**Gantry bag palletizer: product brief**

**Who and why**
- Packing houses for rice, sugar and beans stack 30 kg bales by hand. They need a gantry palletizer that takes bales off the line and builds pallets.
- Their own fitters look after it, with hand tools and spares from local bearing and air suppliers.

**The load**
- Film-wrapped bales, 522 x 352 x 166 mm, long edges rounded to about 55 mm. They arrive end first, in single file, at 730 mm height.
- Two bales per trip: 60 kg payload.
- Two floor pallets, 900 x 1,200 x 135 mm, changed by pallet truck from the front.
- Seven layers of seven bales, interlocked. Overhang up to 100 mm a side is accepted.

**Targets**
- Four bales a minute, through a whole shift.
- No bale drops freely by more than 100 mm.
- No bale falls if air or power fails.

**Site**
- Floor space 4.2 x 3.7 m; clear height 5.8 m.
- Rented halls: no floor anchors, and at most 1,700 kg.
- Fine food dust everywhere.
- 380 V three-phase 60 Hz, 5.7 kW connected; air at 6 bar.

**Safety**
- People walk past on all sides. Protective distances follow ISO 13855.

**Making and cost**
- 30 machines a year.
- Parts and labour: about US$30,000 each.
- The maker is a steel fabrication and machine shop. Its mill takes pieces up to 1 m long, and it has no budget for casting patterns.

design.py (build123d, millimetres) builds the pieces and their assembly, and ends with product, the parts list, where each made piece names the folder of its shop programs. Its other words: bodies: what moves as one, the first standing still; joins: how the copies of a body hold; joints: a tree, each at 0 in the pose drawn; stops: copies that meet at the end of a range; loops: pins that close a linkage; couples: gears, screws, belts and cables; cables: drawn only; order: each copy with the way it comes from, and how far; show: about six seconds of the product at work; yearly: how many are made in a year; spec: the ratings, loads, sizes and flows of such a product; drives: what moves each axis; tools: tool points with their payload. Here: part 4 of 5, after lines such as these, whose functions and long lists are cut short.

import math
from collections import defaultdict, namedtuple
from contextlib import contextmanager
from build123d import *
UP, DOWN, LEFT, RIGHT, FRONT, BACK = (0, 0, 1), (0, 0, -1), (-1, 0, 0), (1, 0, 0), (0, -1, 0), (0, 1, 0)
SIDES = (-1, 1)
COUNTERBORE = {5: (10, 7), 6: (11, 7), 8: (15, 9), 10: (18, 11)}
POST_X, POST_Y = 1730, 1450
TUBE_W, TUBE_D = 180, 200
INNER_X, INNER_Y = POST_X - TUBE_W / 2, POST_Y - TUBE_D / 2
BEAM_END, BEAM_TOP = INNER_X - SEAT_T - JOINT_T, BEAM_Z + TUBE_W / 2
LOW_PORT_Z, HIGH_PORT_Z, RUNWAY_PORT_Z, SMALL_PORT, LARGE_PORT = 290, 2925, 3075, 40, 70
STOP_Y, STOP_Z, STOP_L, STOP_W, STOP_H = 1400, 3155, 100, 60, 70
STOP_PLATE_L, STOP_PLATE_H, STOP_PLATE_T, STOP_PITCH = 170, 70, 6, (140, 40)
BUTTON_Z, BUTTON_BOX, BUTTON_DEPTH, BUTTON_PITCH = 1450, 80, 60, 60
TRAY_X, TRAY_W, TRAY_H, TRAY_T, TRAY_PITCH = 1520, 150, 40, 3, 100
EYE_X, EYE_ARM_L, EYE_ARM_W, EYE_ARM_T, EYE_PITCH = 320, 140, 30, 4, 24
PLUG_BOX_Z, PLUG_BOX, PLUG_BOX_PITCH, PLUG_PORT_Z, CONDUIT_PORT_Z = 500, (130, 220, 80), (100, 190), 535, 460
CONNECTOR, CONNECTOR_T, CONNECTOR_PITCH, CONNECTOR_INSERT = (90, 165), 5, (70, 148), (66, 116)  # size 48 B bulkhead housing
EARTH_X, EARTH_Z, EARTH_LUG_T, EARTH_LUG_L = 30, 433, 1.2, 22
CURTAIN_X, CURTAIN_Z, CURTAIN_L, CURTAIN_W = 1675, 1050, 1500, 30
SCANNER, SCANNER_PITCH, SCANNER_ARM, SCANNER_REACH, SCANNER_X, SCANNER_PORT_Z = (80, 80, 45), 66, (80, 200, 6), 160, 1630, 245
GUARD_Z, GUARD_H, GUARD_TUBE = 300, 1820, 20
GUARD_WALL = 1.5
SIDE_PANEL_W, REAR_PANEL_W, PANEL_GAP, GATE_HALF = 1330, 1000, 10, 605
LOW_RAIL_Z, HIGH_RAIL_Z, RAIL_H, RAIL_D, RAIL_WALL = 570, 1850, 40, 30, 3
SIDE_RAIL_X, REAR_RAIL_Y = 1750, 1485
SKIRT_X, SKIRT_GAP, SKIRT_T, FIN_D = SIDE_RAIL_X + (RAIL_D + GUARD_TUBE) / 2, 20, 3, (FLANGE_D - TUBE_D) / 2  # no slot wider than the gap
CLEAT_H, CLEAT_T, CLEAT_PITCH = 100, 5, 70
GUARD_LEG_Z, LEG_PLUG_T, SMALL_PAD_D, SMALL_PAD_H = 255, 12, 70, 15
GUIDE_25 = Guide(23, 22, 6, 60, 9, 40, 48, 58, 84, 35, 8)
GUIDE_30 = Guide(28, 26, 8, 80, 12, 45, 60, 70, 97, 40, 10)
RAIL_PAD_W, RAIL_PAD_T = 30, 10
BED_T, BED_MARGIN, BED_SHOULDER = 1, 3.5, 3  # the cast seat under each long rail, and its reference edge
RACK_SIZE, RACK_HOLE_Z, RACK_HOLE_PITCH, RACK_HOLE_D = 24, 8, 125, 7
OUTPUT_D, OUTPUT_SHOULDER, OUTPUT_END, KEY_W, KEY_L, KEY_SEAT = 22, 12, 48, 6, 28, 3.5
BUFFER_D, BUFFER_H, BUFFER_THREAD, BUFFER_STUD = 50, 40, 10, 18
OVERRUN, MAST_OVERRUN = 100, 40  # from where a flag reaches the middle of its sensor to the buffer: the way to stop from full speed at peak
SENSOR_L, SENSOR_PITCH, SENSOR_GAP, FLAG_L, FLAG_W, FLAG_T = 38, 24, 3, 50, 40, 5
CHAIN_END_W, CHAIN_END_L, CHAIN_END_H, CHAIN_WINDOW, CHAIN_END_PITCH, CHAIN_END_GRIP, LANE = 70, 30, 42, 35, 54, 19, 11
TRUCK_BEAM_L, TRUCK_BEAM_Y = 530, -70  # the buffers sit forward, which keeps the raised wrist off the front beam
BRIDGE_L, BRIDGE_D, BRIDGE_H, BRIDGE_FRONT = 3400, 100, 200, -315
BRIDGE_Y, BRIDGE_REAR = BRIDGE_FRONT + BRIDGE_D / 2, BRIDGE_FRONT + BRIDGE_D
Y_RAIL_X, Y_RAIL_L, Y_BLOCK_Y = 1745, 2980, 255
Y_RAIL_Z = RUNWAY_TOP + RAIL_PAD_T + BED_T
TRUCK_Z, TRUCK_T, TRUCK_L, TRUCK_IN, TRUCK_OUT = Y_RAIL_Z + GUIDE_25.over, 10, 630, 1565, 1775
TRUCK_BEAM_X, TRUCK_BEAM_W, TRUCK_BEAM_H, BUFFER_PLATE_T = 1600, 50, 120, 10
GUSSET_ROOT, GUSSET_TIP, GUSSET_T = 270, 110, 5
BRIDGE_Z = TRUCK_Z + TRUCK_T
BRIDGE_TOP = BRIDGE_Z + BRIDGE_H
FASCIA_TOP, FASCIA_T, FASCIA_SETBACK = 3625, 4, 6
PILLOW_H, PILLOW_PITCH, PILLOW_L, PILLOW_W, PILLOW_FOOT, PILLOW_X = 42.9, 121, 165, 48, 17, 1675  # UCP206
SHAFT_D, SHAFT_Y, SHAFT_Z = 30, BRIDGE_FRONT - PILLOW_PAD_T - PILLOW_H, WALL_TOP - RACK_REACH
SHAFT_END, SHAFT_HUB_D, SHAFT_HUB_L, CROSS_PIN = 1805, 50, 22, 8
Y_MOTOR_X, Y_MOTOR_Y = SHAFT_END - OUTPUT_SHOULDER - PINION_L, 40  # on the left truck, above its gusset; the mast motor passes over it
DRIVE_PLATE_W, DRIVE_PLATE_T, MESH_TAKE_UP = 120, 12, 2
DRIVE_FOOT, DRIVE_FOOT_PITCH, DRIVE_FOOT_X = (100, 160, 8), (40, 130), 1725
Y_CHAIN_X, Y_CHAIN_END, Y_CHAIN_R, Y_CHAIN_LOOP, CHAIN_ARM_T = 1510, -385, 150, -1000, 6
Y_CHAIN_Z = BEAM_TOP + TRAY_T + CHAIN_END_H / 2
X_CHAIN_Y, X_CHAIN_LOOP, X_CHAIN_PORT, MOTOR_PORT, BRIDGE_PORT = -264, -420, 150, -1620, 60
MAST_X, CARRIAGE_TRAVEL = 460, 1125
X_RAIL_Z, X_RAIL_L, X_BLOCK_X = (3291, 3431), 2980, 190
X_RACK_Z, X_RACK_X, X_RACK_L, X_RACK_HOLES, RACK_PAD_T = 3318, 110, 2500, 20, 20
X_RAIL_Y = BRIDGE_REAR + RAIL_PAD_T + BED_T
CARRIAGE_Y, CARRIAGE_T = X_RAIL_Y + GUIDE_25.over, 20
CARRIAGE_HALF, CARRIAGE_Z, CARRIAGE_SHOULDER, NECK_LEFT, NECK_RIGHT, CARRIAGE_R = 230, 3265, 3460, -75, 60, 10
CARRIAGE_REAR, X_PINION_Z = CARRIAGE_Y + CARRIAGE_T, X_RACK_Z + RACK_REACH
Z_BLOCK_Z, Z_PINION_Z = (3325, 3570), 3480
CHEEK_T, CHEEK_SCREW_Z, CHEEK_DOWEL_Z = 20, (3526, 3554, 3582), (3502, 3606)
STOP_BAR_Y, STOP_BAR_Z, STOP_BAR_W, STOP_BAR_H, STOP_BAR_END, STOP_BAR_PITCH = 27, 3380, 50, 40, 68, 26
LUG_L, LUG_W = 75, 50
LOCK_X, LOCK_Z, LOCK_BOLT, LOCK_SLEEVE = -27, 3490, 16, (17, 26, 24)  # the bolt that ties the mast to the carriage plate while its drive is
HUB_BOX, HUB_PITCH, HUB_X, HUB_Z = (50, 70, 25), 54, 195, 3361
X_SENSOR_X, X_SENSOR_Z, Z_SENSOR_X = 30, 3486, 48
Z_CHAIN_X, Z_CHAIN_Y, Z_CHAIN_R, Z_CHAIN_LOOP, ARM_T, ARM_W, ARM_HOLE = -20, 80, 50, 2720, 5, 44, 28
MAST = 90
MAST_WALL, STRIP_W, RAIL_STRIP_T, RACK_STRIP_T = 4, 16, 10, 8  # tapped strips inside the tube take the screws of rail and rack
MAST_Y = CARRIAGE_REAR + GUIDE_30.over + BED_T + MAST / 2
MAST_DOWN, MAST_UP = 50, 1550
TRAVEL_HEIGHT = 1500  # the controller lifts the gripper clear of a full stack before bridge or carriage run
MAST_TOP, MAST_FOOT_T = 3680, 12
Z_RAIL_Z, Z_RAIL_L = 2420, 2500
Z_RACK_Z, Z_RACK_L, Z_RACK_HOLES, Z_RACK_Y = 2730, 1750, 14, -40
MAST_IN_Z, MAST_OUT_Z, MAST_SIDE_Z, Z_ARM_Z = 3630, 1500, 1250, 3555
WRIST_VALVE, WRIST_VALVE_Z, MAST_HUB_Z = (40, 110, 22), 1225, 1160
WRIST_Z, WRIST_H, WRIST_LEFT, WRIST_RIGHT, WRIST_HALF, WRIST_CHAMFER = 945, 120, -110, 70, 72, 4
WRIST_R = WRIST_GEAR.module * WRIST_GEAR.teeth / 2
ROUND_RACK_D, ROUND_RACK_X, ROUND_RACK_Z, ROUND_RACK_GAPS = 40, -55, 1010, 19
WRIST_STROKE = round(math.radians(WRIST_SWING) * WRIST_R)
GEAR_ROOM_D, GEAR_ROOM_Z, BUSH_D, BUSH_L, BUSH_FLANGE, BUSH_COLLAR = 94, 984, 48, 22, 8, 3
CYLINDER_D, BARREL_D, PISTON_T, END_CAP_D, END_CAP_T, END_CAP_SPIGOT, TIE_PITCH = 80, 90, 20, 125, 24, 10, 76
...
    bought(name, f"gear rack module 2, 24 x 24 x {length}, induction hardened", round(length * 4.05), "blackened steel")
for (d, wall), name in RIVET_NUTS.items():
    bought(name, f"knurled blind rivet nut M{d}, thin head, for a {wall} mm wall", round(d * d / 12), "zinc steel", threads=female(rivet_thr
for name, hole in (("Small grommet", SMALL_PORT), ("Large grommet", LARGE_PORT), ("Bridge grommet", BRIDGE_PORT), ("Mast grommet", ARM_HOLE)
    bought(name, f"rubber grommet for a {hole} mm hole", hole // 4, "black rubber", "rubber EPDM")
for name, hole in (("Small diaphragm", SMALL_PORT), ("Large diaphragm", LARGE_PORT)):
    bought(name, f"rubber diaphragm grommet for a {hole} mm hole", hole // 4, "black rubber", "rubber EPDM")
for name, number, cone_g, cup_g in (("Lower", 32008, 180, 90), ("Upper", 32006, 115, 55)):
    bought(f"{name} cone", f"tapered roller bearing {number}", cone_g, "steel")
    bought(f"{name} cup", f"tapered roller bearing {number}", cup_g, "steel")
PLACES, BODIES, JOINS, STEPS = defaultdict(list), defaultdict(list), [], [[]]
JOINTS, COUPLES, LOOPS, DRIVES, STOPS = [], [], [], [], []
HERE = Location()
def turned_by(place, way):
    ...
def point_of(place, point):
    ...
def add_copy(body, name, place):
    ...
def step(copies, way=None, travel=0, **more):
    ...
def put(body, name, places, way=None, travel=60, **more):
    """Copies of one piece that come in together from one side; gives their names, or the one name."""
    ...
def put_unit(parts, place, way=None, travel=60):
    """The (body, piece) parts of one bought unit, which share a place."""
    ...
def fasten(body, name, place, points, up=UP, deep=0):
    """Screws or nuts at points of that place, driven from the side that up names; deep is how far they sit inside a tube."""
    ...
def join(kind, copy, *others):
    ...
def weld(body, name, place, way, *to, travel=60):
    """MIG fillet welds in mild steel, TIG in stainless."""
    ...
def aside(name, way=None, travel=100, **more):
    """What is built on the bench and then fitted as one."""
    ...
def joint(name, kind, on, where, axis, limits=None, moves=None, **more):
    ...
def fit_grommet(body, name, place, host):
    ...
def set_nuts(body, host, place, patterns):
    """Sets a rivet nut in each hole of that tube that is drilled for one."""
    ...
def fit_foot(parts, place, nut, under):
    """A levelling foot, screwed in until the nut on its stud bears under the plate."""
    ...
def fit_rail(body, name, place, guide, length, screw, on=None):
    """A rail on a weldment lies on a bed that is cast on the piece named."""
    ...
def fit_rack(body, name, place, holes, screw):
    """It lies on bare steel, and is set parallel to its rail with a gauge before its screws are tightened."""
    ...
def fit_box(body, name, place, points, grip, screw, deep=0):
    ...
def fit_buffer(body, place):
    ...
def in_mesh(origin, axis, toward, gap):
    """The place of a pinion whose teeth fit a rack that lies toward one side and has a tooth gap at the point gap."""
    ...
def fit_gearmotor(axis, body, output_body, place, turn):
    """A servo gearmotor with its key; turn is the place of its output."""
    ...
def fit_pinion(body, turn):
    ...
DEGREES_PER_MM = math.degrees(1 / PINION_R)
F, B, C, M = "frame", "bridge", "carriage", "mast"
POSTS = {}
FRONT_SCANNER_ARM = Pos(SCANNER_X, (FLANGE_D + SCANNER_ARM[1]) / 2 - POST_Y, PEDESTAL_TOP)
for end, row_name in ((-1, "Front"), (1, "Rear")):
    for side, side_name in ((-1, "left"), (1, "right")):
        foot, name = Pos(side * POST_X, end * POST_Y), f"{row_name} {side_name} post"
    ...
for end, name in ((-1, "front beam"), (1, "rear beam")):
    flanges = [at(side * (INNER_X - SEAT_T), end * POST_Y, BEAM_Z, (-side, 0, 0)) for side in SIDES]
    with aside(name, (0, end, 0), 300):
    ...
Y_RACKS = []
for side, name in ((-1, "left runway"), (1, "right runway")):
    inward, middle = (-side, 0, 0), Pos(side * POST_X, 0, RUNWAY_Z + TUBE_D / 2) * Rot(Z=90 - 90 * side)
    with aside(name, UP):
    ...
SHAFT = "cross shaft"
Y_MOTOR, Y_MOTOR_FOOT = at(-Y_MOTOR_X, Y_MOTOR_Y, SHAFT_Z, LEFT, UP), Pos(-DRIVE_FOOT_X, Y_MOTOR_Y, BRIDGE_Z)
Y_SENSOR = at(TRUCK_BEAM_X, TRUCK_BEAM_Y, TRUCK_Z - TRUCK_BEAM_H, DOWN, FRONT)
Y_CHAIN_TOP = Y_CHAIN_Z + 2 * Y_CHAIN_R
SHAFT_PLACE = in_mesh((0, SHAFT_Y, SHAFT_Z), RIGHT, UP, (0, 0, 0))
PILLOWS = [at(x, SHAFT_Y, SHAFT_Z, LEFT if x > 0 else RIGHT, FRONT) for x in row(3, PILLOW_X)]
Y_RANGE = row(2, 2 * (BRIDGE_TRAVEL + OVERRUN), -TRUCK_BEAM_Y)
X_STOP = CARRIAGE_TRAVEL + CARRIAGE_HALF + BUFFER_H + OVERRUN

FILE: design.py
with aside("bridge", FRONT, 2000):
    beam = put(B, "Bridge beam", Pos(0, BRIDGE_Y, BRIDGE_MID))
    for s in SIDES:
        weld(B, "Bridge cap", at(s * BRIDGE_L / 2, BRIDGE_Y, BRIDGE_MID, (s, 0, 0)), (s, 0, 0), beam)
    weld(B, "Fascia", Pos(0, BRIDGE_FRONT + FASCIA_SETBACK + FASCIA_T / 2, BRIDGE_TOP + FASCIA.h / 2), UP, beam)
    pads = [weld(B, "Bridge pad", at(0, BRIDGE_REAR + RAIL_PAD_T / 2, z, BACK), BACK, beam) for z in X_RAIL_Z]
    weld(B, "Rack pad", Pos(X_RACK_X, BRIDGE_REAR + RACK_PAD_T / 2, X_RACK_Z + RACK_HOLE_Z), BACK, beam)
    X_LUGS = [weld(B, "Lug", at(s * (X_STOP + LUG_W / 2), BRIDGE_REAR, X_PINION_Z, BACK), BACK, beam) for s in SIDES]
    for s in SIDES:
        weld(B, "Flag", at(X_SENSOR_X + s * (CARRIAGE_TRAVEL + FLAG_W / 2), BRIDGE_REAR, X_RAIL_Z[1] + (RAIL_PAD_W + FLAG_L) / 2, BACK, UP), BACK, beam)
    for x in row(3, PILLOW_X):
        weld(B, "Pillow pad", at(x, BRIDGE_FRONT, SHAFT_Z, FRONT, UP), FRONT, beam)
    for side in SIDES:
        truck = weld(B, "Truck plate", at(side * TRUCK_MID, 0, TRUCK_Z, UP, (side, 0, 0)), DOWN, beam)
        keel = weld(B, "Truck beam", Pos(side * TRUCK_BEAM_X, TRUCK_BEAM_Y, TRUCK_BEAM_Z), DOWN, truck)
        for end in SIDES:
            weld(B, "Buffer plate", at(side * TRUCK_BEAM_X, TRUCK_BEAM_Y + end * TRUCK_BEAM.end, TRUCK_BEAM_Z, (0, end, 0), (-end, 0, 0)), (0, end, 0), keel)
        if side < 0:
            weld(B, "Truck gusset", Pos(-TRUCK_IN, 0, BRIDGE_Z - GUSSET_T), DOWN, beam, truck)
    weld(B, "Chain arm", Pos(Y_CHAIN_X, Y_CHAIN_END, Y_CHAIN_TOP + CHAIN_END_H / 2), LEFT, keel)
    set_nuts(B, keel, Pos(TRUCK_BEAM_X, TRUCK_BEAM_Y, TRUCK_BEAM_Z), TRUCK_BEAM_HOLES)
    set_nuts(B, beam, Pos(0, BRIDGE_Y, BRIDGE_MID), BRIDGE_BEAM_HOLES)
    Y_BUFFERS = {(s, e): fit_buffer(B, at(s * TRUCK_BEAM_X, TRUCK_BEAM_Y + e * TRUCK_BEAM_L / 2, STOP_Z, (0, e, 0))) for s in SIDES for e in SIDES}
    for place in (at(Y_CHAIN_X, BRIDGE_Y, BRIDGE_Z, DOWN), Pos(X_CHAIN_PORT, BRIDGE_Y, BRIDGE_TOP), at(MOTOR_PORT, BRIDGE_REAR, BRIDGE_MID, BACK)):
        fit_grommet(B, "Bridge grommet", place, beam)
    fit_box(B, "Chain end", at(Y_CHAIN_X, Y_CHAIN_END, Y_CHAIN_TOP + CHAIN_END_H / 2, DOWN), CHAIN_END_POINTS, CHAIN_END_GRIP, "Cap screw M6x25")
    fit_box(B, "Chain end", at(0, X_CHAIN_Y, BRIDGE_TOP, UP, BACK), CHAIN_END_POINTS, CHAIN_END_GRIP, "Cap screw M6x35")
    fit_box(B, "Overtravel sensor", Y_SENSOR, SENSOR_POINTS, 26, "Cap screw M5x40")
    put(B, "Guide block", [at(s * Y_RAIL_X, e * Y_BLOCK_Y, Y_RAIL_Z, UP, BACK) for s in SIDES for e in SIDES], DOWN)
    # The right-hand blocks are tightened last, after a run from end to end has let them find their rail
    fasten(B, "Cap screw M6x16", HERE, [(s * x, y, BRIDGE_Z) for s in SIDES for x, y in TRUCK_SCREWS])
    for z, pad in zip(X_RAIL_Z, pads):
        fit_rail(B, "Bridge rail", at(0, X_RAIL_Y, z, BACK), GUIDE_25, X_RAIL_L, "Cap screw M6x20", pad)
    X_RACK = fit_rack(B, "Bridge rack", Pos(X_RACK_X, BRIDGE_REAR + RACK_PAD_T, X_RACK_Z), X_RACK_HOLES, "Cap screw M6x30")
# The drive slides into mesh with the left rack, and comes off again by its four foot screws
with aside("bridge drive", RIGHT, 60):
    weld(B, "Drive plate", Y_MOTOR, UP, put(B, "Drive foot", Y_MOTOR_FOOT))
    with aside("bridge gearmotor", RIGHT):
        turn = in_mesh(point_of(Y_MOTOR, (0, 0, 0)), LEFT, UP, (0, 0, 0))
        fit_gearmotor("Bridge", B, "bridge output", Y_MOTOR, turn)
    fasten(B, "Hex bolt M8x25", Y_MOTOR, on_top(GEARBOX_POINTS, DRIVE_PLATE_T))
    Y_PINION = put("bridge output", "Bridge pinion", turn * Pos(Z=OUTPUT_SHOULDER), LEFT, 40)
    fasten("bridge output", "Set screw M6x6", turn, [(OUTPUT_D / 2 - KEY_SEAT + KEY_W + 6, 0, OUTPUT_SHOULDER + BRIDGE_PINION_SCREW.points[0][2])], RIGHT)
fasten(B, "Cap screw M8x16", Y_MOTOR_FOOT, on_top(DRIVE_FOOT_POINTS, DRIVE_FOOT[2]))

# The cross shaft carries the right truck's share of the drive from rack to rack, and keeps the bridge square. It goes in under the racks and is lifted into mesh
with aside("cross shaft", path=[[0, 0, -8], [0, -200, 0]]):
    shaft = put(SHAFT, "Cross shaft", SHAFT_PLACE)
    for k, side in ((1, -1), (0, -1), (2, 1)):
        put_unit([(B, "Pillow block"), (SHAFT, "Pillow insert")], PILLOWS[k], (side, 0, 0), SHAFT_END - abs(PILLOWS[k].position.X) + 30)
        fasten(SHAFT, "Set screw M6x6", PILLOWS[k], [(0, SHAFT_D / 2 + 6, PILLOW_SCREW.points[0][2])], BACK)
    Y_PINIONS = [put(SHAFT, "Shaft pinion", SHAFT_PLACE * at(0, 0, side * SHAFT_PINION_X, (0, 0, side)), (side, 0, 0)) for side in SIDES]
    for z in SHAFT_PIN_X:
        join("press", put(SHAFT, "Grooved pin", SHAFT_PLACE * at(-SHAFT_HUB_D / 2, 0, z, RIGHT), turned_by(SHAFT_PLACE, RIGHT), 50), shaft)
for place in PILLOWS:  # their slots set the mesh
    for name, x in (("Heavy washer", PILLOW_FOOT - PILLOW_H), ("Hex bolt M12x35", PILLOW_FOOT - PILLOW_H + HEAVY_WASHER[2])):
        fasten(B, name, place, [(x, y, 0) for y in row(2, PILLOW_PITCH)], RIGHT)
for (side, end), buffer in Y_BUFFERS.items():
    place = at(side * INNER_X, end * STOP_MID, STOP_Z, (-side, 0, 0))
    with aside(f"end stop {len(PLACES['Stop plate']) + 1}", (-side, 0, 0)):
        back = put(F, "Stop plate", place)
        block = weld(F, "Stop block", Pos(side * (INNER_X - STOP_PLATE_T - STOP_W / 2), end * STOP_MID, STOP_Z), (-side, 0, 0), back)
    fasten(F, "Hex bolt M8x20", place, on_top(grid(*STOP_PITCH), STOP_PLATE_T))
    if side < 0:
        STOPS.append({"joint": B, "at": Y_RANGE[end > 0], "between": [buffer, block]})
joint(B, "slide", F, (0, BRIDGE_Y, TRUCK_Z), BACK, Y_RANGE, after={M: TRAVEL_HEIGHT})
joint(SHAFT, "hinge", B, (0, SHAFT_Y, SHAFT_Z), RIGHT)
COUPLES.append({"follows": SHAFT, "drive": B, "ratio": DEGREES_PER_MM, "between": [Y_PINIONS[0], Y_RACKS[0]]})
COUPLES.append({"follows": "bridge output", "drive": B, "ratio": -DEGREES_PER_MM, "between": [Y_PINION, Y_RACKS[0]]})

# ---- Carriage
PLATE = at(MAST_X, CARRIAGE_REAR, CARRIAGE_Z, FRONT)
X_MOTOR = PLATE * Pos(*X_GEARBOX)
X_SENSOR, CARRIAGE_HUB = PLATE * Pos(X_SENSOR_X, X_SENSOR_Z - CARRIAGE_Z, CARRIAGE_T), at(MAST_X + HUB_X, CARRIAGE_REAR, HUB_Z, BACK)
put(C, "Guide block", [at(MAST_X - X_BLOCK_X, X_RAIL_Y, z, BACK) for z in X_RAIL_Z], path=[[-X_RAIL_L / 2 - MAST_X + X_BLOCK_X - 50, 0, 0], [0, 120, 0], [0, 0, 450]])
put(C, "Guide block", [at(MAST_X + X_BLOCK_X, X_RAIL_Y, z, BACK) for z in X_RAIL_Z], path=[[X_RAIL_L / 2 - MAST_X - X_BLOCK_X + 50, 0, 0], [0, 300, 0]])
with aside("carriage", BACK):
    carriage = put(C, "Carriage plate", PLATE)
    for z in CHEEK_DOWEL_Z:
        join("press", put(C, "Dowel 8x30", at(MAST_X + NECK_LEFT + 15, CARRIAGE_Y + CARRIAGE_T / 2, z, LEFT), LEFT, 20), carriage)
    put(C, "Mast block", [at(MAST_X, CARRIAGE_REAR + GUIDE_30.over, z, FRONT, UP) for z in Z_BLOCK_Z], BACK)
    fasten(C, "Cap screw M8x20", PLATE, on_top(Z_BLOCK_SCREWS, CARRIAGE_T - COUNTERBORE[8][1]))
    with aside("carriage drive", BACK):
        turn = in_mesh(point_of(X_MOTOR, (0, 0, 0)), FRONT, DOWN, (X_RACK_X, 0, 0))
        fit_gearmotor("Carriage", C, "carriage pinion", X_MOTOR, turn)
        X_PINION = fit_pinion("carriage pinion", turn)
    fasten(C, "Cap screw M8x25", PLATE, on_top(X_GEARBOX_SCREWS, CARRIAGE_T - COUNTERBORE[8][1]))
    X_BUFFERS = [fit_buffer(C, at(MAST_X + s * CARRIAGE_HALF, CARRIAGE_Y + CARRIAGE_T / 2, X_PINION_Z, (s, 0, 0))) for s in SIDES]
    fit_box(C, "Overtravel sensor", X_SENSOR, SENSOR_POINTS, 26, "Cap screw M5x35")
    fit_box(C, "Bus hub", CARRIAGE_HUB, HUB_POINTS, 10, "Cap screw M5x20")
    # The lock bolt goes in dry. Without its sleeve it reaches into the mast, and must be back on it before the mast runs
    LOCK = PLATE * Pos(LOCK_X, LOCK_Z - CARRIAGE_Z, CARRIAGE_T)
    put(C, "Lock sleeve", LOCK, FRONT)
    fasten(C, "Hex bolt M16x80", LOCK, [(0, 0, LOCK_SLEEVE[2])])
fasten(C, "Cap screw M6x20", PLATE, on_top(X_BLOCK_SCREWS, COUNTERBORE[6][1]), DOWN)
SHELF = Pos(MAST_X + SHELF_X, X_CHAIN_Y, FASCIA_TOP)
with aside("chain shelf", UP):
    put(C, "Chain shelf", SHELF)
    fit_box(C, "Chain end", SHELF * at(0, 0, 0, DOWN, BACK), CHAIN_END_POINTS, CHAIN_END_GRIP, "Cap screw M6x25")
fasten(C, "Cap screw M6x16", SHELF, [(x, SHELF_REACH, SHELF_T) for x in row(2, SHELF_PITCH)])
X_RANGE = [s * (CARRIAGE_TRAVEL + OVERRUN) - MAST_X for s in SIDES]
joint(C, "slide", B, (MAST_X, CARRIAGE_Y, BRIDGE_MID), RIGHT, X_RANGE, after={M: TRAVEL_HEIGHT})
STOPS += [{"joint": C, "at": x, "between": [buffer, lug]} for x, buffer, lug in zip(X_RANGE, X_BUFFERS, X_LUGS)]
COUPLES.append({"follows": "carriage pinion", "drive": C, "ratio": -DEGREES_PER_MM, "between": [X_PINION, X_RACK]})

# ---- The mast goes up into its blocks; then its drive comes in from the left. The gripper stands on blocks whenever that drive is off
AXIS = Pos(MAST_X, MAST_Y)
MAST_BACK = MAST_Y + MAST / 2
Z_LUG_Z = (STOP_BAR_Z + STOP_BAR_H / 2 + BUFFER_H + MAST_DOWN + LUG_W / 2, STOP_BAR_Z - STOP_BAR_H / 2 - BUFFER_H - MAST_UP - LUG_W / 2)
Z_SENSOR = Pos(MAST_X + Z_SENSOR_X, Z_SENSOR_Y, STOP_BAR_Z + STOP_BAR_H / 2)
VALVE, MAST_HUB = AXIS * at(-MAST / 2, 0, WRIST_VALVE_Z, LEFT, FRONT), AXIS * at(MAST / 2, 0, MAST_HUB_Z, RIGHT)
with aside("mast", DOWN, 450):
    mast = put(M, "Mast", AXIS)
    weld(M, "Mast foot", AXIS * Pos(Z=MAST_Z - MAST_FOOT_T), DOWN, mast)
    # The strips are lined up by two screws each, and tacked at the open top end
    weld(M, "Rail strip", AXIS * Pos(0, MAST_WALL + (RAIL_STRIP_T - MAST) / 2), UP, mast, travel=MAST_TOP - RAIL_STRIP.start + 10)
    weld(M, "Rack strip", AXIS * Pos(MAST_WALL + (RACK_STRIP_T - MAST) / 2, Z_RACK_SCREW_Y), UP, mast, travel=MAST_TOP - RACK_STRIP.start + 10)
    weld(M, "Mast cap", AXIS * Pos(Z=MAST_TOP), UP, mast)
    Z_LUGS = [weld(M, "Mast lug", at(MAST_X, MAST_BACK, z, BACK), BACK, mast, travel=20) for z in Z_LUG_Z]
    for z in (MAST_DOWN - MAST_OVERRUN + FLAG_L / 2, MAST_OVERRUN - MAST_UP - FLAG_L / 2):
        weld(M, "Mast flag", at(MAST_X + (LUG_W + FLAG_W) / 2 + 1, MAST_BACK, Z_SENSOR.position.Z + SENSOR_L / 2 + z, BACK, UP), BACK, mast)
    arm = weld(M, "Mast arm", at(MAST_X + Z_CHAIN_X, Z_CHAIN_Y, Z_ARM_Z, UP, BACK), BACK, mast)
    fit_grommet(M, "Arm grommet", Pos(MAST_X + Z_CHAIN_X, Z_CHAIN_Y, Z_ARM_Z + ARM_T), arm)
    fit_grommet(M, "Small grommet", AXIS * at(0, MAST / 2, MAST_IN_Z, BACK), mast)
    fit_grommet(M, "Small grommet", AXIS * at(-MAST / 2, 0, MAST_OUT_Z, LEFT), mast)
    fit_grommet(M, "Mast grommet", AXIS * at(MAST / 2, 0, MAST_SIDE_Z, RIGHT), mast)
    set_nuts(M, mast, AXIS, MAST_HOLES)
    fit_rail(M, "Mast rail", AXIS * at(0, -MAST / 2 - BED_T, Z_RAIL_Z, FRONT, UP), GUIDE_30, Z_RAIL_L, "Cap screw M8x30", mast)
    Z_RACK = fit_rack(M, "Mast rack", at(MAST_X - MAST / 2, Z_RACK_Y, Z_RACK_Z, BACK, DOWN), Z_RACK_HOLES, "Cap screw M6x30")
Z_MOTOR = at(MAST_X + NECK_LEFT - CHEEK_T, Z_PINION_Y, Z_PINION_Z, RIGHT)
LOOP_ARM = Pos(MAST_X + Z_CHAIN_X, LOOP_ARM_Y, LOOP_ARM_Z)
with aside("mast head", LEFT, 200):
    put(C, "Cheek", Z_MOTOR)
    with aside("mast drive", LEFT):
        turn = in_mesh(point_of(Z_MOTOR, (0, 0, 0)), RIGHT, FRONT, (0, 0, Z_RACK_Z))
        fit_gearmotor("Mast", C, "mast pinion", Z_MOTOR, turn)
        Z_PINION = fit_pinion("mast pinion", turn)
    fasten(C, "Cap screw M8x25", Z_MOTOR, on_top(GEARBOX_POINTS, CHEEK_T - COUNTERBORE[8][1]))
    put(C, "Stop bar", Pos(MAST_X, STOP_BAR_Y, STOP_BAR_Z), RIGHT)
    fasten(C, "Cap screw M8x35", Z_MOTOR, on_top(STOP_BAR_SCREWS, 0), DOWN)
    Z_BUFFERS = [fit_buffer(C, at(MAST_X, STOP_BAR_Y, STOP_BAR_Z + s * STOP_BAR_H / 2, (0, 0, s))) for s in (1, -1)]
    fit_box(C, "Overtravel sensor", Z_SENSOR, SENSOR_POINTS, 26, "Cap screw M5x35")
    arm = fit_box(C, "Loop arm", LOOP_ARM, [(NECK_LEFT - CHEEK_T / 2 - Z_CHAIN_X, y) for y in row(2, LOOP_ARM_PITCH)], ARM_T, "Cap screw M6x16")
    fit_grommet(C, "Arm grommet", LOOP_ARM * Pos(Z=ARM_T), arm)
fasten(C, "Cap screw M8x35", Z_MOTOR, on_top(CHEEK_SCREWS, 0), DOWN)
joint(M, "slide", C, (MAST_X, MAST_Y, Z_PINION_Z), UP, (-MAST_DOWN, MAST_UP))
STOPS += [{"joint": M, "at": z, "between": [lug, buffer]} for z, lug, buffer in zip((-MAST_DOWN, MAST_UP), Z_LUGS, Z_BUFFERS)]
COUPLES.append({"follows": "mast pinion", "drive": M, "ratio": -DEGREES_PER_MM, "between": [Z_PINION, Z_RACK]})

# ---- Wrist and gripper are built on the bench and hung under the mast
W, RACK, INDEX = "wrist", "wrist rack", "index pin"
AIR = 0.6  # N/mm2
CAPS = [AXIS * at(ROUND_RACK_X, s * (WRIST_HALF + BUSH_COLLAR + BARREL_L), ROUND_RACK_Z, (0, s, 0), (-s, 0, 0)) for s in SIDES]
JAWS = {"front jaw": AXIS * Rot(Z=180), "rear jaw": AXIS}
INDEX_AT = AXIS * at(WRIST_LEFT, 0, ROUND_RACK_Z, LEFT, FRONT)
INPUT_BOX, VALVES = AXIS * Pos(0, IO_BOX_Y, DECK_TOP), AXIS * Pos(0, VALVE_BANK_Y, DECK_TOP)
YOKES, MANIFOLD_AT, ELBOW_AT = defaultdict(list), at(0, MANIFOLD_Y, HEADER_Z, DOWN), at(*FINGER_CYLINDER_PORT.points[0], BACK, LEFT)
with aside("wrist and gripper", DOWN, 60):
    case = put(M, "Wrist housing", AXIS)
    cone, cup = put_unit([(W, "Lower cone"), (M, "Lower cup")], AXIS * Pos(Z=LOWER_BEARING_Z), DOWN)
    join("press", case, cup, put(M, "Lip seal", AXIS * Pos(Z=WRIST_Z), DOWN))
    for s in SIDES:
        join("press", case, put(M, "Rack bush", AXIS * at(ROUND_RACK_X, s * WRIST_HALF, ROUND_RACK_Z, (0, s, 0)), (0, s, 0)))
    spindle = put(W, "Spindle", AXIS, DOWN, 180)
    join("press", spindle, cone)
    ROUND_RACK = put(RACK, "Round rack", AXIS * at(ROUND_RACK_X, 0, ROUND_RACK_Z, BACK), FRONT, 250)
    INDEX_UNIT_COPIES = put_unit([(M, "Index cylinder"), (INDEX, "Index pin")], INDEX_AT, LEFT, 45)
    put(W, "Wrist key", AXIS * at(GEAR_KEY_R, 0, GEAR_KEY_Z, RIGHT, UP), path=[[10, 0, 0], [0, 0, 110]])
    WRIST_PINION_COPY = put(W, "Wrist pinion", AXIS * at(0, 0, GEAR_Z + WRIST_PINION[-1], DOWN), UP, 120)
    cover = put(M, "Wrist cover", AXIS, UP)
    cone, cup = put_unit([(W, "Upper cone"), (M, "Upper cup")], AXIS * at(0, 0, NUT_Z, DOWN), UP)
    join("press", cover, cup)
    put(W, "Lock nut", AXIS * Pos(Z=NUT_Z), UP, 20)
    put(W, "Encoder magnet", AXIS * Pos(Z=SPINDLE_TOP), UP, 10)
    fit_box(M, "Wrist encoder", AXIS * Pos(Z=WRIST_TOP + COVER_T), [(x, 0) for x in row(2, ANGLE_SENSOR_PITCH)], 8, "Cap screw M4x16")
    for s, cap in zip(SIDES, CAPS):
        out, end = (0, s, 0), AXIS * at(ROUND_RACK_X, s * PISTON_BACK, ROUND_RACK_Z, (0, s, 0))
        piston = put(RACK, "Piston", end, out)
        put(RACK, "Bonded seal", end * Pos(Z=SPEAR_TOP), out, 20)
        [anvil] = fasten(RACK, "Hex bolt M10x50", end, [(0, 0, SPEAR_TOP + BONDED_SEAL[2])])
        join("press", piston, put(RACK, "O-ring", end * Pos(Z=PISTON_T / 2), out, 20))
        barrel = put(M, "Barrel", cap * Pos(Z=-BARREL_L), out, 120)
        with aside(f"end cap {len(PLACES['End cap']) + 1}", out, 30):
            lid = put(M, "End cap", cap)
            join("press", lid, put(M, "O-ring", cap * Pos(Z=-END_CAP_SPIGOT / 2), (0, -s, 0), 12))
            join("press", lid, put(M, "Cushion seal", cap * Pos(Z=-END_CAP_SPIGOT), (0, -s, 0), 12))
            put(M, "Cushion needle", cap * Pos(0, NEEDLE_Y, NEEDLE_Z), out, 20)
            [stop] = fasten(M, "Set screw M12x25", cap, [(0, 0, SPEAR_L + BONDED_SEAL[2] + HEXAGON[10][1] - WRIST_TRIM - END_CAP_SPIGOT + 25)])
            put(M, "Sealing nut", cap * Pos(Z=END_CAP_T), out, 20)
            put(M, "Flow control", cap * at(0, PORT_FLAT, PORT_Z, BACK), UP, 12)
        fasten(M, "Cap screw M8x200", cap, on_top(TIE_POINTS, END_CAP_T - TIE_SINK))
        STOPS.append({"joint": RACK, "at": s * WRIST_STROKE, "between": [anvil, stop]})
    join("press", spindle, put(W, "Dowel 8x30", AXIS * Pos(*TOOL_DOWEL, DECK_TOP - 15), DOWN, 20))
    with aside("deck", DOWN):
        DECK = put(W, "Deck", AXIS * Pos(Z=DECK_Z))
        fit_box(W, "Input box", INPUT_BOX, [(x, 0) for x, _ in IO_BOX_POINTS], 10, "Cap screw M5x20")
        fit_box(W, "Valve terminal", VALVES, [(x, 0) for x, _ in VALVE_BANK_POINTS], 10, "Cap screw M5x20")
    fasten(W, "Sunk screw M10x35", AXIS, on_top(TOOL_POINTS, DECK_Z), DOWN)
    with aside("rocker", DOWN):
        put(W, "Rocker stud", AXIS * at(0, 0, DECK_Z, DOWN))
        put("rocker", "Rocker", AXIS * Pos(Z=ROCKER_Z), DOWN, 15)
    put(W, "End washer", AXIS * at(0, 0, DECK_Z - STUD_L, DOWN), DOWN, 10)
    fasten(W, "Cap screw M8x50", AXIS, [(0, 0, DECK_Z - STUD_L - 3)], DOWN)
    joint("rocker", "hinge", W, point_of(AXIS, (0, 0, ROCKER_Z + ROCKER_T / 2)), UP, [math.degrees(math.atan(y / ROCKER_R)) for y in (-JAW_SQUEEZE, JAW_STROKE)])
    for s in SIDES:
        fit_rail(W, "Jaw rail", AXIS * at(s * BAR_PITCH, 0, DECK_Z, DOWN, BACK), GUIDE_25, JAW_RAIL_L, "Cap screw M6x25")
    for jaw, side in JAWS.items():
        out, across = turned_by(side, BACK), turned_by(side, RIGHT)
        cylinder, rod = add_copy(W, "Jaw cylinder", side), add_copy(jaw, "Jaw rod", side * at(0, 0, JAW_ROD_Z, BACK))
        step([cylinder, rod], DOWN, 70)
        fasten(W, "Cap screw M6x20", side, on_top(JAW_FOOT_POINTS, DECK_Z - 6), DOWN)
        put(jaw, "Guide block", [side * at(s * BAR_PITCH, JAW_BLOCK_Y, DECK_Z, DOWN, BACK) for s in SIDES], out, 150)
        joint(jaw, "slide", W, point_of(side, (0, JAW_BLOCK_Y, DECK_Z - 20)), out, (-JAW_SQUEEZE, JAW_STROKE))
        LOOPS.append({"type": "slot", "between": ["rocker", jaw], "at": point_of(side, (ROCKER_R, 0, ROCKER_Z + ROCKER_T / 2)), "axis": UP, "along": across})
        if jaw == "front jaw":  # the rocker makes both jaws one axis, and one valve feeds both cylinders; each closes with this force at the full 6 bar
            DRIVES.append({"joint": jaw, "by": [cylinder, rod], "rated": round(0.9 * AIR * math.pi * (25 ** 2 - 8 ** 2), -1), "peak": round(AIR * math.pi * (25 ** 2 - 8 ** 2), -1), "speed": 125})
        with aside(jaw, DOWN, 80):
            header = put(jaw, "Jaw header", side * Pos(Z=HEADER_Z))
            weld(jaw, "Jaw fork", side * at(0, FORK_Y, JAW_ROD_Z, FRONT), UP, header)
            for x in BAR_X:
                weld(jaw, "Jaw bar", side * at(x, BAR_OUT, BAR_MID, FRONT, UP), DOWN, header)
            join("press", header, put(jaw, "Dowel 8x20", side * Pos(ROCKER_R, 0, HEADER_Z), UP, 20))
            fit_box(jaw, "Air manifold", side * MANIFOLD_AT, [(x, 0) for x in row(2, MANIFOLD_PITCH)], 15, "Cap screw M5x20")
            for level, z in zip(("lower", "upper"), LEVELS):
                for x in BAR_X:
                    n = len(PLACES["Finger"]) + 1
                    yoke, finger, rod_axis, pivot = f"yoke {n}", f"finger {n}", side * Pos(x, ROD_Y, z), side * at(x, PIVOT_Y, z, RIGHT)
                    with aside(f"finger cylinder {n}", turned_by(side, FRONT), 80):
                        cylinder, rod = put_unit([(jaw, "Finger cylinder"), (yoke, "Finger rod")], rod_axis)
                        block = put(yoke, "Yoke", rod_axis * at(0, 0, -CRANK, UP, BACK), DOWN, 15)
                        put(finger, "Finger", pivot * Pos(Z=-FINGER_W / 2), turned_by(side, FRONT), 40)
                        join("press", block, put(yoke, "Dowel 6x30", rod_axis * at(-15, 0, -CRANK, RIGHT), across, 30))
                    fasten(jaw, "Button screw M5x10", rod_axis, [(0, BAR_OUT - ROD_Y, dz) for dz in FINGER_SCREW_Z], BACK)
                    put(jaw, "Elbow", rod_axis * ELBOW_AT, out, 10)
                    put(jaw, "Pivot pin", pivot * Pos(Z=-BAR_W / 2), turned_by(side, LEFT), 44)
                    put(jaw, "E-clip", pivot * Pos(Z=BAR_W / 2 + 0.52), turned_by(side, FRONT), 15)
                    fit_box(jaw, "Jaw pad", side * at(x, JAW_Y + JAW_PAD_T, z, FRONT, UP), [(dz, 0) for dz in FINGER_SCREW_Z], JAW_PAD_T - COUNTERBORE[5][1], "Cap screw M5x16")
                    joint(yoke, "slide", jaw, point_of(rod_axis, (0, 0, FINGER_PISTON_Z)), UP, (0, FINGER_STROKE))
                    joint(finger, "hinge", jaw, point_of(pivot, (0, 0, 0)), across, (0, FINGER_SWING))
                    LOOPS.append({"type": "slot", "between": [finger, yoke], "at": point_of(rod_axis, (0, 0, -CRANK)), "axis": across, "along": turned_by(side, (0, SLOT_WAY.X, SLOT_WAY.Y))})
                    DRIVES.append({"joint": yoke, "by": [cylinder, rod], "rated": 200, "peak": 220, "speed": 150})  # air opens the finger: 25 bore at 6 bar, less rod and spring
                    YOKES[level].append(yoke)
        fasten(jaw, "Cap screw M6x12", side, on_top(HEADER_SCREWS, HEADER_Z), DOWN)
fasten(M, "Cap screw M10x55", AXIS, on_top(COVER_POINTS, MAST_Z))
fit_box(M, "Wrist valve", VALVE, WRIST_VALVE_POINTS, 10, "Cap screw M5x25")
fit_box(M, "Bus hub", MAST_HUB, HUB_POINTS, 10, "Cap screw M5x25")
joint(W, "hinge", M, (MAST_X, MAST_Y, ROUND_RACK_Z), UP, row(2, 2 * math.degrees(WRIST_STROKE / WRIST_R)), after={INDEX: INDEX_STROKE})
joint(RACK, "slide", M, point_of(AXIS, (ROUND_RACK_X, 0, ROUND_RACK_Z)), BACK, (-WRIST_STROKE, WRIST_STROKE), after={INDEX: INDEX_STROKE})
joint(INDEX, "slide", M, point_of(INDEX_AT, (0, 0, 0)), LEFT, (0, INDEX_STROKE))
DRIVES.append({"joint": INDEX, "by": INDEX_UNIT_COPIES, "rated": 100, "peak": 115, "speed": 100})  # air draws the pin: 20 bore at 6 bar, less pin and spring
COUPLES.append({"follows": W, "drive": RACK, "ratio": -math.degrees(1 / WRIST_R), "between": [WRIST_PINION_COPY, ROUND_RACK]})
WRIST_FORCE = AIR * math.pi * CYLINDER_D ** 2 / 4  # 127 N m at the spindle; 90 degrees take 0.8 s
DRIVES.append({"joint": RACK, "by": [barrel, piston], "rated": round(0.8 * WRIST_FORCE, -1), "peak": round(WRIST_FORCE, -1), "speed": 85})

# ---- Tray, sensors, stop buttons and the connector box
TRAY = at(TRAY_X, 0, BEAM_TOP, UP, BACK)
put(F, "Cable tray", TRAY, UP, 30)
fasten(F, "Button screw M6x16", TRAY, on_top(grid(2 * POST_Y, TRAY_PITCH), TRAY_T))
fit_box(F, "Chain end", place := Pos(Y_CHAIN_X, Y_CHAIN_END, BEAM_TOP + TRAY_T), CHAIN_END_POINTS, CHAIN_END_GRIP, "Cap screw M6x30")
fasten(F, "Nut M6", place, on_top(CHAIN_END_POINTS, -TRAY_T), DOWN)
EYE_ARMS = [Pos(side * EYE_X, EYE_Y - POST_Y, BEAM_TOP) for side in SIDES]
PALLET_EYES, SPLITTER_AT = [place * at(0, EYE_REACH, 0, DOWN, LEFT) for place in EYE_ARMS], EYE_ARMS[0] * Pos(Z=EYE_ARM_T)
put(F, "Photocell arm", EYE_ARMS, UP, 30)
fit_box(F, "Sensor splitter", SPLITTER_AT, SPLITTER_POINTS, 10, "Cap screw M6x30")
fasten(F, "Button screw M6x16", EYE_ARMS[1], on_top(SPLITTER_POINTS, EYE_ARM_T))
for place in PALLET_EYES:
    fit_box(F, "Pallet sensor", place, RANGER_POINTS, 10, "Cap screw M4x16")
PLUG_Y = POST_Y + TUBE_D / 2
for place in [at(side * POST_X, -PLUG_Y, BUTTON_Z, FRONT) for side in SIDES] + [at(POST_X, PLUG_Y, BUTTON_Z, BACK, LEFT)]:
    step([add_copy(F, "Stop box", place), add_copy(F, "Stop button", place * Pos(Z=BUTTON_DEPTH))], turned_by(place, UP), 30)
    fasten(F, "Cap screw M5x25", place, on_top(BUTTON_POINTS, 10))
for side in SIDES:
    fit_box(F, "Light curtain", at(side * CURTAIN_X, -INNER_Y, CURTAIN_Z, BACK), [(0, y) for y in row(2, CURTAIN_L + 20)], 4, "Cap screw M5x16")
ON_ARM = Pos(0, SCANNER_REACH - SCANNER_ARM[1] / 2, SCANNER_ARM[2])
fit_box(F, "Safety scanner", FRONT_SCANNER_ARM * ON_ARM, SCANNER_POINTS, 10, "Cap screw M5x16", 2 * SCANNER[2])
for name, z in (("Large grommet", PLUG_PORT_Z), ("Small grommet", CONDUIT_PORT_Z)):
    fit_grommet(F, name, at(POST_X, PLUG_Y, z, BACK), POSTS[1, 1])
EARTH = at(POST_X + EARTH_X, PLUG_Y, EARTH_Z, BACK, LEFT)  # the paint is scraped off under the lug
fit_box(F, "Earth lug", EARTH, [(0, 0)], EARTH_LUG_T, "Hex bolt M6x16")
fit_box(F, "Connector box", place := at(POST_X, PLUG_Y, PLUG_BOX_Z, BACK, LEFT), grid(*PLUG_BOX_PITCH), 10, "Cap screw M6x25")
put(F, "Supply connector", place * Pos(Z=PLUG_BOX[2]), BACK)
fasten(F, "Cap screw M6x16", place, on_top(grid(*CONNECTOR_PITCH), PLUG_BOX[2] + CONNECTOR_T))


# ---- Guards
def fit_guard_rail(name, place, ends, holes, way, leg=None):
    """A rail with a cleat welded on at each of its ends (x along it) that meets a post."""
    cleats = [place * at(x + math.copysign(CLEAT_T, x), 0, 0, (-math.copysign(1, x), 0, 0)) for x in ends]
    with aside(f"guard rail {len(PLACES['Rail cleat']) + 1}", way):
        rail = put(F, name, place)
        for cleat in cleats:
            weld(F, "Rail cleat", cleat, turned_by(cleat, DOWN), rail)
        set_nuts(F, rail, place, [holes])
        if leg:
            tube = weld(F, "Guard leg", leg, turned_by(place, LEFT), rail)
            weld(F, "Leg plug", leg * Pos(Z=GUARD_LEG_Z - LEG_PLUG_T), DOWN, tube)
            set_nuts(F, tube, leg, GUARD_LEG_HOLES)
            fit_foot(("Guard foot pad", "Guard foot stud"), leg, "Nut M12", GUARD_LEG_Z - LEG_PLUG_T)
    for cleat in cleats:
        fasten(F, "Hex bolt M8x20", cleat, [(0, y, CLEAT_T) for y in row(2, CLEAT_PITCH)])


def fit_panel(kind, width, place):
    """A mitred frame with its mesh; place has X along the panel, Y up and Z outward."""
    out, stile_x = turned_by(place, UP), (width - GUARD_TUBE) / 2
    with aside(f"guard panel {len(PLACES['Guard stile']) // 2 + 1}", out):
        stiles = put(F, "Guard stile", [place * at(s * stile_x, 0, 0, UP, (0, -s, 0)) for s in SIDES])
        bars = [weld(F, f"{kind} guard bar", place * at(0, s * (GUARD_H - GUARD_TUBE) / 2, 0, UP, (s, 0, 0)), turned_by(place, (0, s, 0)), *stiles) for s in SIDES]
        weld(F, f"{kind} mesh", place, out, *stiles, *bars)
        if kind == "Side":
            x, y, _ = place.position
            hand = math.copysign(1, y)
            weld(F, "Side skirt", at(x - hand * SKIRT_T / 2, y, GUARD_Z, (hand, 0, 0), (0, hand, 0)), DOWN, bars[0])
    fasten(F, "Cap screw M6x16", place, [(s * stile_x, y, GUARD_WALL - GUARD_TUBE / 2) for s in SIDES for y, _, _ in STILE_POINTS], deep=GUARD_TUBE)


PANEL_OFF = (RAIL_D + GUARD_TUBE) / 2

for side in SIDES:
    for z in (LOW_RAIL_Z, HIGH_RAIL_Z):
        fit_guard_rail("Side rail", at(side * SIDE_RAIL_X, 0, z, UP, (0, -side, 0)), SIDE_RAIL[0][4:], SIDE_RAIL[1], (side, 0, 0))
    for s in SIDES:
        fit_panel("Side", SIDE_PANEL_W, at(side * (SIDE_RAIL_X + PANEL_OFF), s * SIDE_PANEL_Y, GUARD_MID, (side, 0, 0), (0, side, 0)))
fit_guard_rail("Rear rail", Pos(0, REAR_RAIL_Y, HIGH_RAIL_Z), REAR_RAIL[0][4:], REAR_RAIL[1], BACK)
for side in SIDES:
    fit_guard_rail("Short rail", at(0, REAR_RAIL_Y, LOW_RAIL_Z, (0, 0, side), (side, 0, 0)), SHORT_RAIL[0][5:], SHORT_RAIL[1], BACK, Pos(side * GATE_STILE, REAR_RAIL_Y))
    fit_panel("Rear", REAR_PANEL_W, at(side * REAR_PANEL_X, REAR_RAIL_Y + PANEL_OFF, GUARD_MID, BACK, LEFT))

# ---- Pick conveyor
WORM, CONVEYOR_BOX_AT = at(ROLLER_LEFT, LEG_Y[0], WORM_Z, RIGHT), at(LEG_X[1] + LEG / 2, LEG_Y[0], WORM_Z, RIGHT)
BALE_EYE = at(ROLLER_LEFT - BALE_EYE_OUT, BALE_EYE_Y, SIDE_Z + SIDE_H, UP, BACK)
REAR_SCANNER_ARM, SHOE = Pos(PICK_X, LEG_Y[1] + (SCANNER_ARM[1] - LEG) / 2, TIE_Z + LEG / 2), Pos(-POST_X, POST_Y, PEDESTAL.start)
# The stay holds the roller gaps where the gantry was taught to find them, with no anchor in the floor
with aside("stay", path=[[0, 0, 35], [100, 0, 0], [0, -400, 0], [0, 0, 300]]):
    stay = put(F, "Stay", Pos(0, STAY_Y, TIE_Z))
    weld(F, "Stay shoe", SHOE, DOWN, stay)
    weld(F, "Stay plate", at(STAY.end, STAY_Y, TIE_Z, RIGHT), RIGHT, stay)
put(F, "Nut M20", [SHOE * Pos(x, y, SHOE_T) for x, y in SHOE_POINTS], path=[[0, 0, 32], [60, 0, 0], [0, 400, 0]])
with aside("conveyor", path=[[55, 0, 0], [0, 900, 0]]):
    legs = [put(F, name, [Pos(x, y) for x in LEG_X], UP if y > LEG_Y[0] else None) for name, y in zip(("Front leg", "Rear leg"), LEG_Y)]
    ties = [weld(F, "Cross tie", Pos(0, y, TIE_Z), UP, *pair) for pair, y in zip(legs, LEG_Y)]
    weld(F, "Rear scanner arm", REAR_SCANNER_ARM, UP, ties[1])
    sides = []
    for k, (name, x, out) in enumerate((("Left side", ROLLER_LEFT, LEFT), ("Right side", ROLLER_LEFT + ROLLER_L, RIGHT))):
        weld(F, "Long tie", Pos(LEG_X[k], 0, TIE_Z), out, legs[0][k], legs[1][k])
        sides.append(weld(F, name, at(x, SIDE_MID, SIDE_Z + SIDE_H / 2, out, (0, out[0], 0)), UP, legs[0][k], legs[1][k]))
    weld(F, "Backstop", at(ROLLER_LEFT + ROLLER_L / 2, SIDE_Y, (SIDE_Z + BACKSTOP_TOP) / 2, FRONT), FRONT, *sides)
    for pair, y in zip(legs, LEG_Y):
        for leg, x in zip(pair, LEG_X):
            weld(F, "Conveyor plug", Pos(x, y, LEG_Z - LEG_PLUG_T), DOWN, leg)
            fit_foot(("Conveyor foot",), Pos(x, y), "Nut M12", LEG_Z - LEG_PLUG_T)
    for leg, x in zip(legs[0], LEG_X):
        set_nuts(F, leg, Pos(x, LEG_Y[0]), FRONT_LEG_HOLES)
    fit_box(F, "Safety scanner", REAR_SCANNER_ARM * ON_ARM, SCANNER_POINTS, 10, "Cap screw M5x16", 2 * SCANNER[2])
    motor, wheel = put_unit([(F, "Worm gearmotor"), ("conveyor", "Worm wheel")], WORM, RIGHT)
    fasten(F, "Cap screw M8x16", WORM, [(0, y, -LEG_WALL) for y in row(2, WORM_PITCH)], DOWN, LEG)
    driver = put("conveyor", "Cord pulley", WORM * Pos(Z=GROOVES[-1]), RIGHT)
    fasten("conveyor", "Set screw M6x16", WORM, [(WORM_FLAT + 16, 0, GROOVES[-1] + CORD_PULLEY_SCREW.points[0][2])], RIGHT)
    joint("conveyor", "hinge", F, point_of(WORM, (0, 0, WORM_W / 2)), RIGHT)
    DRIVES.append({"joint": "conveyor", "by": [motor, wheel], "rated": 11, "peak": 22, "speed": 1020})
    for k, y in enumerate(ROLLER_Y):
        body, place = f"roller {k + 1}", at(ROLLER_LEFT, y, ROLLER_Z, RIGHT)
        _, roller = put_unit([(F, "Roller axle"), (body, "Roller")], place, UP)
        fasten(F, "Hex bolt M8x16", place, [(0, 0, -SIDE_T)], DOWN)
        fasten(F, "Hex bolt M8x16", place, [(0, 0, ROLLER_L + SIDE_T)])
        if k:
            belt = put(F, "Roller belt", place * Pos(-BAR_PITCH / 2, 0, GROOVES[k % 2]), in_place="wound")
        else:
            belt = put(F, "Drive belt", at(*(Vector(point_of(WORM, (0, 0, GROOVES[-1]))) + DRIVE_SPAN / 2), RIGHT, DRIVE_SPAN), in_place="wound")
        joint(body, "hinge", F, point_of(place, (0, 0, ROLLER_L / 2)), RIGHT)
        COUPLES.append({"follows": body, "drive": f"roller {k}" if k else "conveyor", "between": [roller, driver], "belt": belt})
        driver = roller
    for side, web in zip(SIDES, (ROLLER_LEFT, ROLLER_LEFT + ROLLER_L)):
        foot, arm_z = Pos(web + side * LEAD_FOOT_OUT, LEAD_Y, SIDE_Z + SIDE_H), SIDE_Z + SIDE_H + LEAD_FOOT_T + FENCE / 2
        guide_x = PICK_X + side * ((BALE_W + FENCE) / 2 + LEAD_PLAY + LEAD_L / 2 * math.sin(math.radians(LEAD_FLARE)))
        with aside(f"side guide {len(PLACES['Side guide']) + 1}", UP):
            arm = weld(F, "Guide arm", at(PICK_X, LEAD_Y, arm_z, UP, (side, 0, 0)), UP, put(F, "Guide foot", foot))
            weld(F, "Side guide", Pos(guide_x, LEAD_Y, arm_z + (FENCE + LEAD_H) / 2) * Rot(Z=-side * LEAD_FLARE), UP, arm)
        fasten(F, "Hex bolt M8x20", foot, on_top(LEAD_FOOT_POINTS, LEAD_FOOT_T))
        fasten(F, "Nut M8", foot, on_top(LEAD_FOOT_POINTS, -SIDE_T), DOWN)
    fit_box(F, "Photocell", BALE_EYE, PHOTOCELL_POINTS, 10, "Cap screw M4x20")
    fasten(F, "Nut M4", BALE_EYE, on_top(PHOTOCELL_POINTS, -SIDE_T), DOWN)
    put(F, "Conveyor box", CONVEYOR_BOX_AT, RIGHT)
    fasten(F, "Cap screw M8x16", CONVEYOR_BOX_AT, [(0, y, -LEG_WALL) for y in row(2, WORM_PITCH)], DOWN, LEG)
    FENCE_Y = LEG_Y[0] - (LEG + FENCE) / 2
    with aside("fence", FRONT, 300):
        bars = put(F, "Fence bar", [Pos(0, FENCE_Y, z) for z in FENCE_Z])
        for x in FENCE_POST_X:
            weld(F, "Fence post", Pos(x, FENCE_Y), FRONT, *bars)
    fasten(F, "Cap screw M6x16", HERE, [(x, FENCE_Y + FENCE / 2 - FENCE_WALL, z) for x in LEG_X for z in FENCE_Z], FRONT, FENCE)
fasten(F, "Cap screw M8x16", HERE, [(LEG_X[0] - LEG / 2 + LEG_WALL, y, TIE_Z) for y in row(2, STAY_PITCH, STAY_Y)], RIGHT, LEG)

# ---- The work: two pallets, seven interlocked layers on the left one, and two bales in the gripper
FULL_PALLET = put(F, "Pallet", Pos(-PALLET_X, STACK_Y), FRONT, PALLET_WAY)
put("empty pallet", "Pallet", Pos(PALLET_X, PALLET_Y), FRONT, PALLET_WAY)  # it only stands on the floor, and is drawn out through the open front
joint("empty pallet", "slide", F, (PALLET_X, PALLET_Y, PALLET_H / 2), FRONT, (0, PALLET_WAY), loose=True)
ALONG, ACROSS = BALE_L + BALE_GAP, BALE_W + BALE_GAP
LAYER = [(x, y, 0) for x in row(2, ALONG) for y in row(2, ACROSS, -ALONG / 2)] + [(x, ACROSS, 90) for x in row(3, ACROSS)]
below = [(FULL_PALLET, None)]
for k in range(LAYERS):
    layer = [Pos(-PALLET_X, STACK_Y, PALLET_H + k * BALE_H) * Rot(Z=180 * k) * Pos(x, y) * Rot(Z=turn) for x, y, turn in LAYER]
    bales = put(F, "Bale", layer, UP, 200)
    for bale, place in zip(bales, layer):
        join("rests", bale, *[other for other, under in below if not under or (under.position - place.position).length < ACROSS + 40])
    below = list(zip(bales, layer))
# The two bales lie on their fingers between the jaws. To lay one, the jaws grip it, its fingers open, and the regulator eases the grip until it slides.
fingers = lambda level, stroke=FINGER_STROKE: dict.fromkeys(YOKES[level], stroke)
way_down = {M: BALE_WAYS[-1], "front jaw": JAW_STROKE}
for level, z, fall in zip(("lower", "upper"), LEVELS, BALE_WAYS):
    put(body := f"{level} bale", "Bale", AXIS * Pos(Z=z + FINGER_HUB_R), RIGHT, 540)
    joint(body, "slide", W, (MAST_X, MAST_Y, z + BALE_H / 2), DOWN, (0, fall), loose=True, after=way_down | fingers(level))
    way_down |= fingers(level) | {body: fall}

# ================================================================ cables and air tubes
#   380 V 3~ 60 Hz, 16 A, from the cabinet's isolator, 16 A breaker and two safety contactors, with earth to the frame's lug and each motor:
#     bridge motor    1.5 kW, 4.5 A, 14 A peak   servo drive 1       4 x 1.5 mm2 and a brake pair; encoder on its own screened cable
#     carriage motor  0.75 kW, 2.4 A, 7 A peak   servo drive 2       4 x 1.5 mm2 and a brake pair; encoder on its own screened cable
#     mast motor      3 kW, 8 A, 14 A limit      servo drive 3       4 x 1.5 mm2 and a brake pair; encoder on its own screened cable
#     conveyor motor  0.25 kW, 0.8 A             contactor, overload 4 x 1.5 mm2 in the floor conduit, by way of the conveyor box
#     Each servo drive has a braking resistor, a safe torque-off input and a safe brake output.
#   24 V DC, 10 A, from the cabinet's fused power supply:
#     three brakes    0.8, 0.5 and 1 A           each drive's output the pair in each motor's cable; springs apply them
#     bridge overtravel sensor, pallet sensors   PLC inputs          a lead each, the two pallet sensors by way of their splitter
#     carriage and mast overtravel sensors       carriage bus hub    hybrid bus cable, 2 A, through both chains; the valves' supply is a pair of its own
#     wrist and index valves, wrist encoder      mast bus hub        bus cable on through the mast's loop
#     valve terminal, jaw position switches      input box           bus cable on through the wrist's coil; the terminal's pressure switches report the fingers
#     three stop buttons, light curtain,         safety relay        two channels each, a lead each; the rear scanner by way of the conveyor box
#     two scanners
#   Air, 6 bar, from the cabinet's filter, regulator and two-channel dump valve: one 10 mm hose through the chains to the wrist valve and the valve terminal,
#   then 6 mm tubes.
# The stop is of category 1. At once the relay cuts the valves' supply and the conveyor, dumps the air and has the drives brake at 5 m/s2: 0.25 s and 160 mm
# from full speed. After 0.3 s it takes their torque away, sets all three brakes and drops the contactors; it needs a reset by hand. If the power fails, the
# brakes alone stop the bridge in 150 mm and the carriage in 170. The closed centre holds the wrist, pilot checks the jaws, and springs and locking slots the fingers.
# With 0.45 s from detection to rest, ISO 13855 asks for 1,850 mm at the scanners' height. The front scanner watches the floor 2,000 mm out from the pallets;
# the rear one looks under the guards and the infeed, 1,850 mm out from the pick station. The light curtain keeps the stop latched while someone reaches in.
# Software limits keep each axis off its overtravel flag. A flag trips a stop at peak force, and the buffers take what is left: under 65 J each.

Corner = namedtuple("Corner", "body at radius heading", defaults=[0, None])
CABLES = []
POWER, SIGNAL, BUS, LEAD, HOSE, TUBE = (9, "orange rubber"), (7, "green rubber"), (7, "black rubber"), (5, "black rubber"), (10, "#2b86d0 plastic"), (6, "#2b86d0 plastic")


def way(body, *points, radius=0):
    return [Corner(body, Vector(p), radius) for p in points]


def plug(body, place, start, facing, straight=35, stand=8):
    """The end of a route: a corner in front of a socket, and the socket's mouth."""
    return way(body, *[point_of(place, Vector(start) + Vector(facing) * reach) for reach in (stand + straight, stand)])


def lane(route, offset):
    """A route that keeps beside another one; offset is square to its first run."""
    offset, points = Vector(offset), [corner.at for corner in route]
    offsets = [offset]
    for a, b, c in zip(points, points[1:], points[2:]):
        into, out = (b - a).normalized(), (c - b).normalized()
        offsets.append(offset := offset - into * (offset.dot(into + out) / into.dot(into + out)))
        offset -= out * offset.dot(out)
    return [corner._replace(at=corner.at + shift) for corner, shift in zip(route, offsets + [offset])]


def cable(kind, route):
    """Lays a cable along a route and rounds each corner to four diameters or more, where its runs are long enough."""
    spot = lambda body, p, heading: [body, [round(v, 1) for v in p], [round(v, 3) for v in heading]]
    runs = [b.at - a.at for a, b in zip(route, route[1:])]
    room = [run.length * (0.9 if k in (0, len(runs) - 1) else 0.48) for k, run in enumerate(runs)]
    through = [spot(*route[0][:2], runs[0].normalized())]
    for k, (body, p, radius, heading) in enumerate(route[1:-1]):
        if heading:
            through.append(spot(body, p, heading))
            continue
        into, out = runs[k].normalized(), runs[k + 1].normalized()
        reach = min(max(radius, 4 * kind[0]) * math.tan(math.radians(into.get_angle(out)) / 2), *room[k:k + 2])
        through += [spot(body, p - into * reach, into), spot(body, p + out * reach, out)] if reach > 1 else [spot(body, p, out)]
    CABLES.append({"d": kind[0], "finish": kind[1], "through": through + [spot(*route[-1][:2], runs[-1].normalized())]})


def servo_plugs(body, place, servo):
    return [plug(body, place, socket(servo), DOWN, 45, 0) for socket in (power_socket, encoder_socket)]


# ---- From the connector box up the post, along the tray, through the bridge and on to the carriage.
PLUG_FLOOR, X_CHAIN_Z, X_CHAIN_TOP = PLUG_Y + PLUG_ROOM, BRIDGE_TOP + CHAIN_END_H / 2, FASCIA_TOP - CHAIN_END_H / 2
X_CHAIN_R = (X_CHAIN_TOP - X_CHAIN_Z) / 2
Y_LOOP = way(F, *[(Y_CHAIN_X, Y_CHAIN_LOOP - Y_CHAIN_R, z) for z in (Y_CHAIN_Z, Y_CHAIN_TOP)], radius=2 * Y_CHAIN_R)
X_LOOP = way(B, *[(X_CHAIN_LOOP - X_CHAIN_R, X_CHAIN_Y, z) for z in (X_CHAIN_Z, X_CHAIN_TOP)], radius=2 * X_CHAIN_R)
TO_BRIDGE = (way(F, (POST_X, PLUG_FLOOR, PLUG_PORT_Z), (POST_X, POST_Y, PLUG_PORT_Z), (POST_X, POST_Y, HIGH_PORT_Z), (Y_CHAIN_X, POST_Y, HIGH_PORT_Z),
                 (Y_CHAIN_X, POST_Y - 150, HIGH_PORT_Z), (Y_CHAIN_X, POST_Y - 350, Y_CHAIN_Z), (Y_CHAIN_X, Y_CHAIN_END, Y_CHAIN_Z))
             + Y_LOOP + way(B, (Y_CHAIN_X, Y_CHAIN_END, Y_CHAIN_TOP)))
INTO_BEAM = TO_BRIDGE + way(B, (Y_CHAIN_X, BRIDGE_Y, Y_CHAIN_TOP), (Y_CHAIN_X, BRIDGE_Y, BRIDGE_MID))
TO_Y_MOTOR = INTO_BEAM + way(B, (MOTOR_PORT, BRIDGE_Y, BRIDGE_MID), (MOTOR_PORT, Y_MOTOR_Y - 100, BRIDGE_MID))
TO_CARRIAGE = (INTO_BEAM + way(B, (X_CHAIN_PORT, BRIDGE_Y, BRIDGE_MID), (X_CHAIN_PORT, X_CHAIN_Y, X_CHAIN_Z + 12), (60, X_CHAIN_Y, X_CHAIN_Z), (0, X_CHAIN_Y, X_CHAIN_Z))
               + X_LOOP + way(C, (MAST_X + SHELF_X, X_CHAIN_Y, X_CHAIN_TOP)))
LANES = {"bridge": [(0, 0), (-1, 1)], "carriage": [(-1, -1), (0, -1)], "mast": [(1, 0), (1, -1)], "sensor": (1, 1), "bus": (-1, 0), "air": (0, 1)}
in_bundle = lambda route, i, j: lane(route, (i * LANE, 0, j * LANE))
CHAIN, CHAIN_GRIP = (CHAIN_END_H, "#dcdce2 plastic"), CHAIN_END_L / 2
cable(CHAIN, way(F, (Y_CHAIN_X, Y_CHAIN_END - CHAIN_GRIP, Y_CHAIN_Z)) + Y_LOOP + way(B, (Y_CHAIN_X, Y_CHAIN_END - CHAIN_GRIP, Y_CHAIN_TOP)))
cable(CHAIN, way(B, (-CHAIN_GRIP, X_CHAIN_Y, X_CHAIN_Z)) + X_LOOP + way(C, (MAST_X + SHELF_X - CHAIN_GRIP, X_CHAIN_Y, X_CHAIN_TOP)))


def off_shelf(i, j, turn_x, to_y):
    """One lane of the bundle as far as the carriage, where it turns to the rear."""
    route = in_bundle(TO_CARRIAGE, i, j)
    _, y, z = route[-1].at
    return route[:-1] + way(C, (MAST_X + turn_x, y, z), (MAST_X + turn_x, to_y, z))
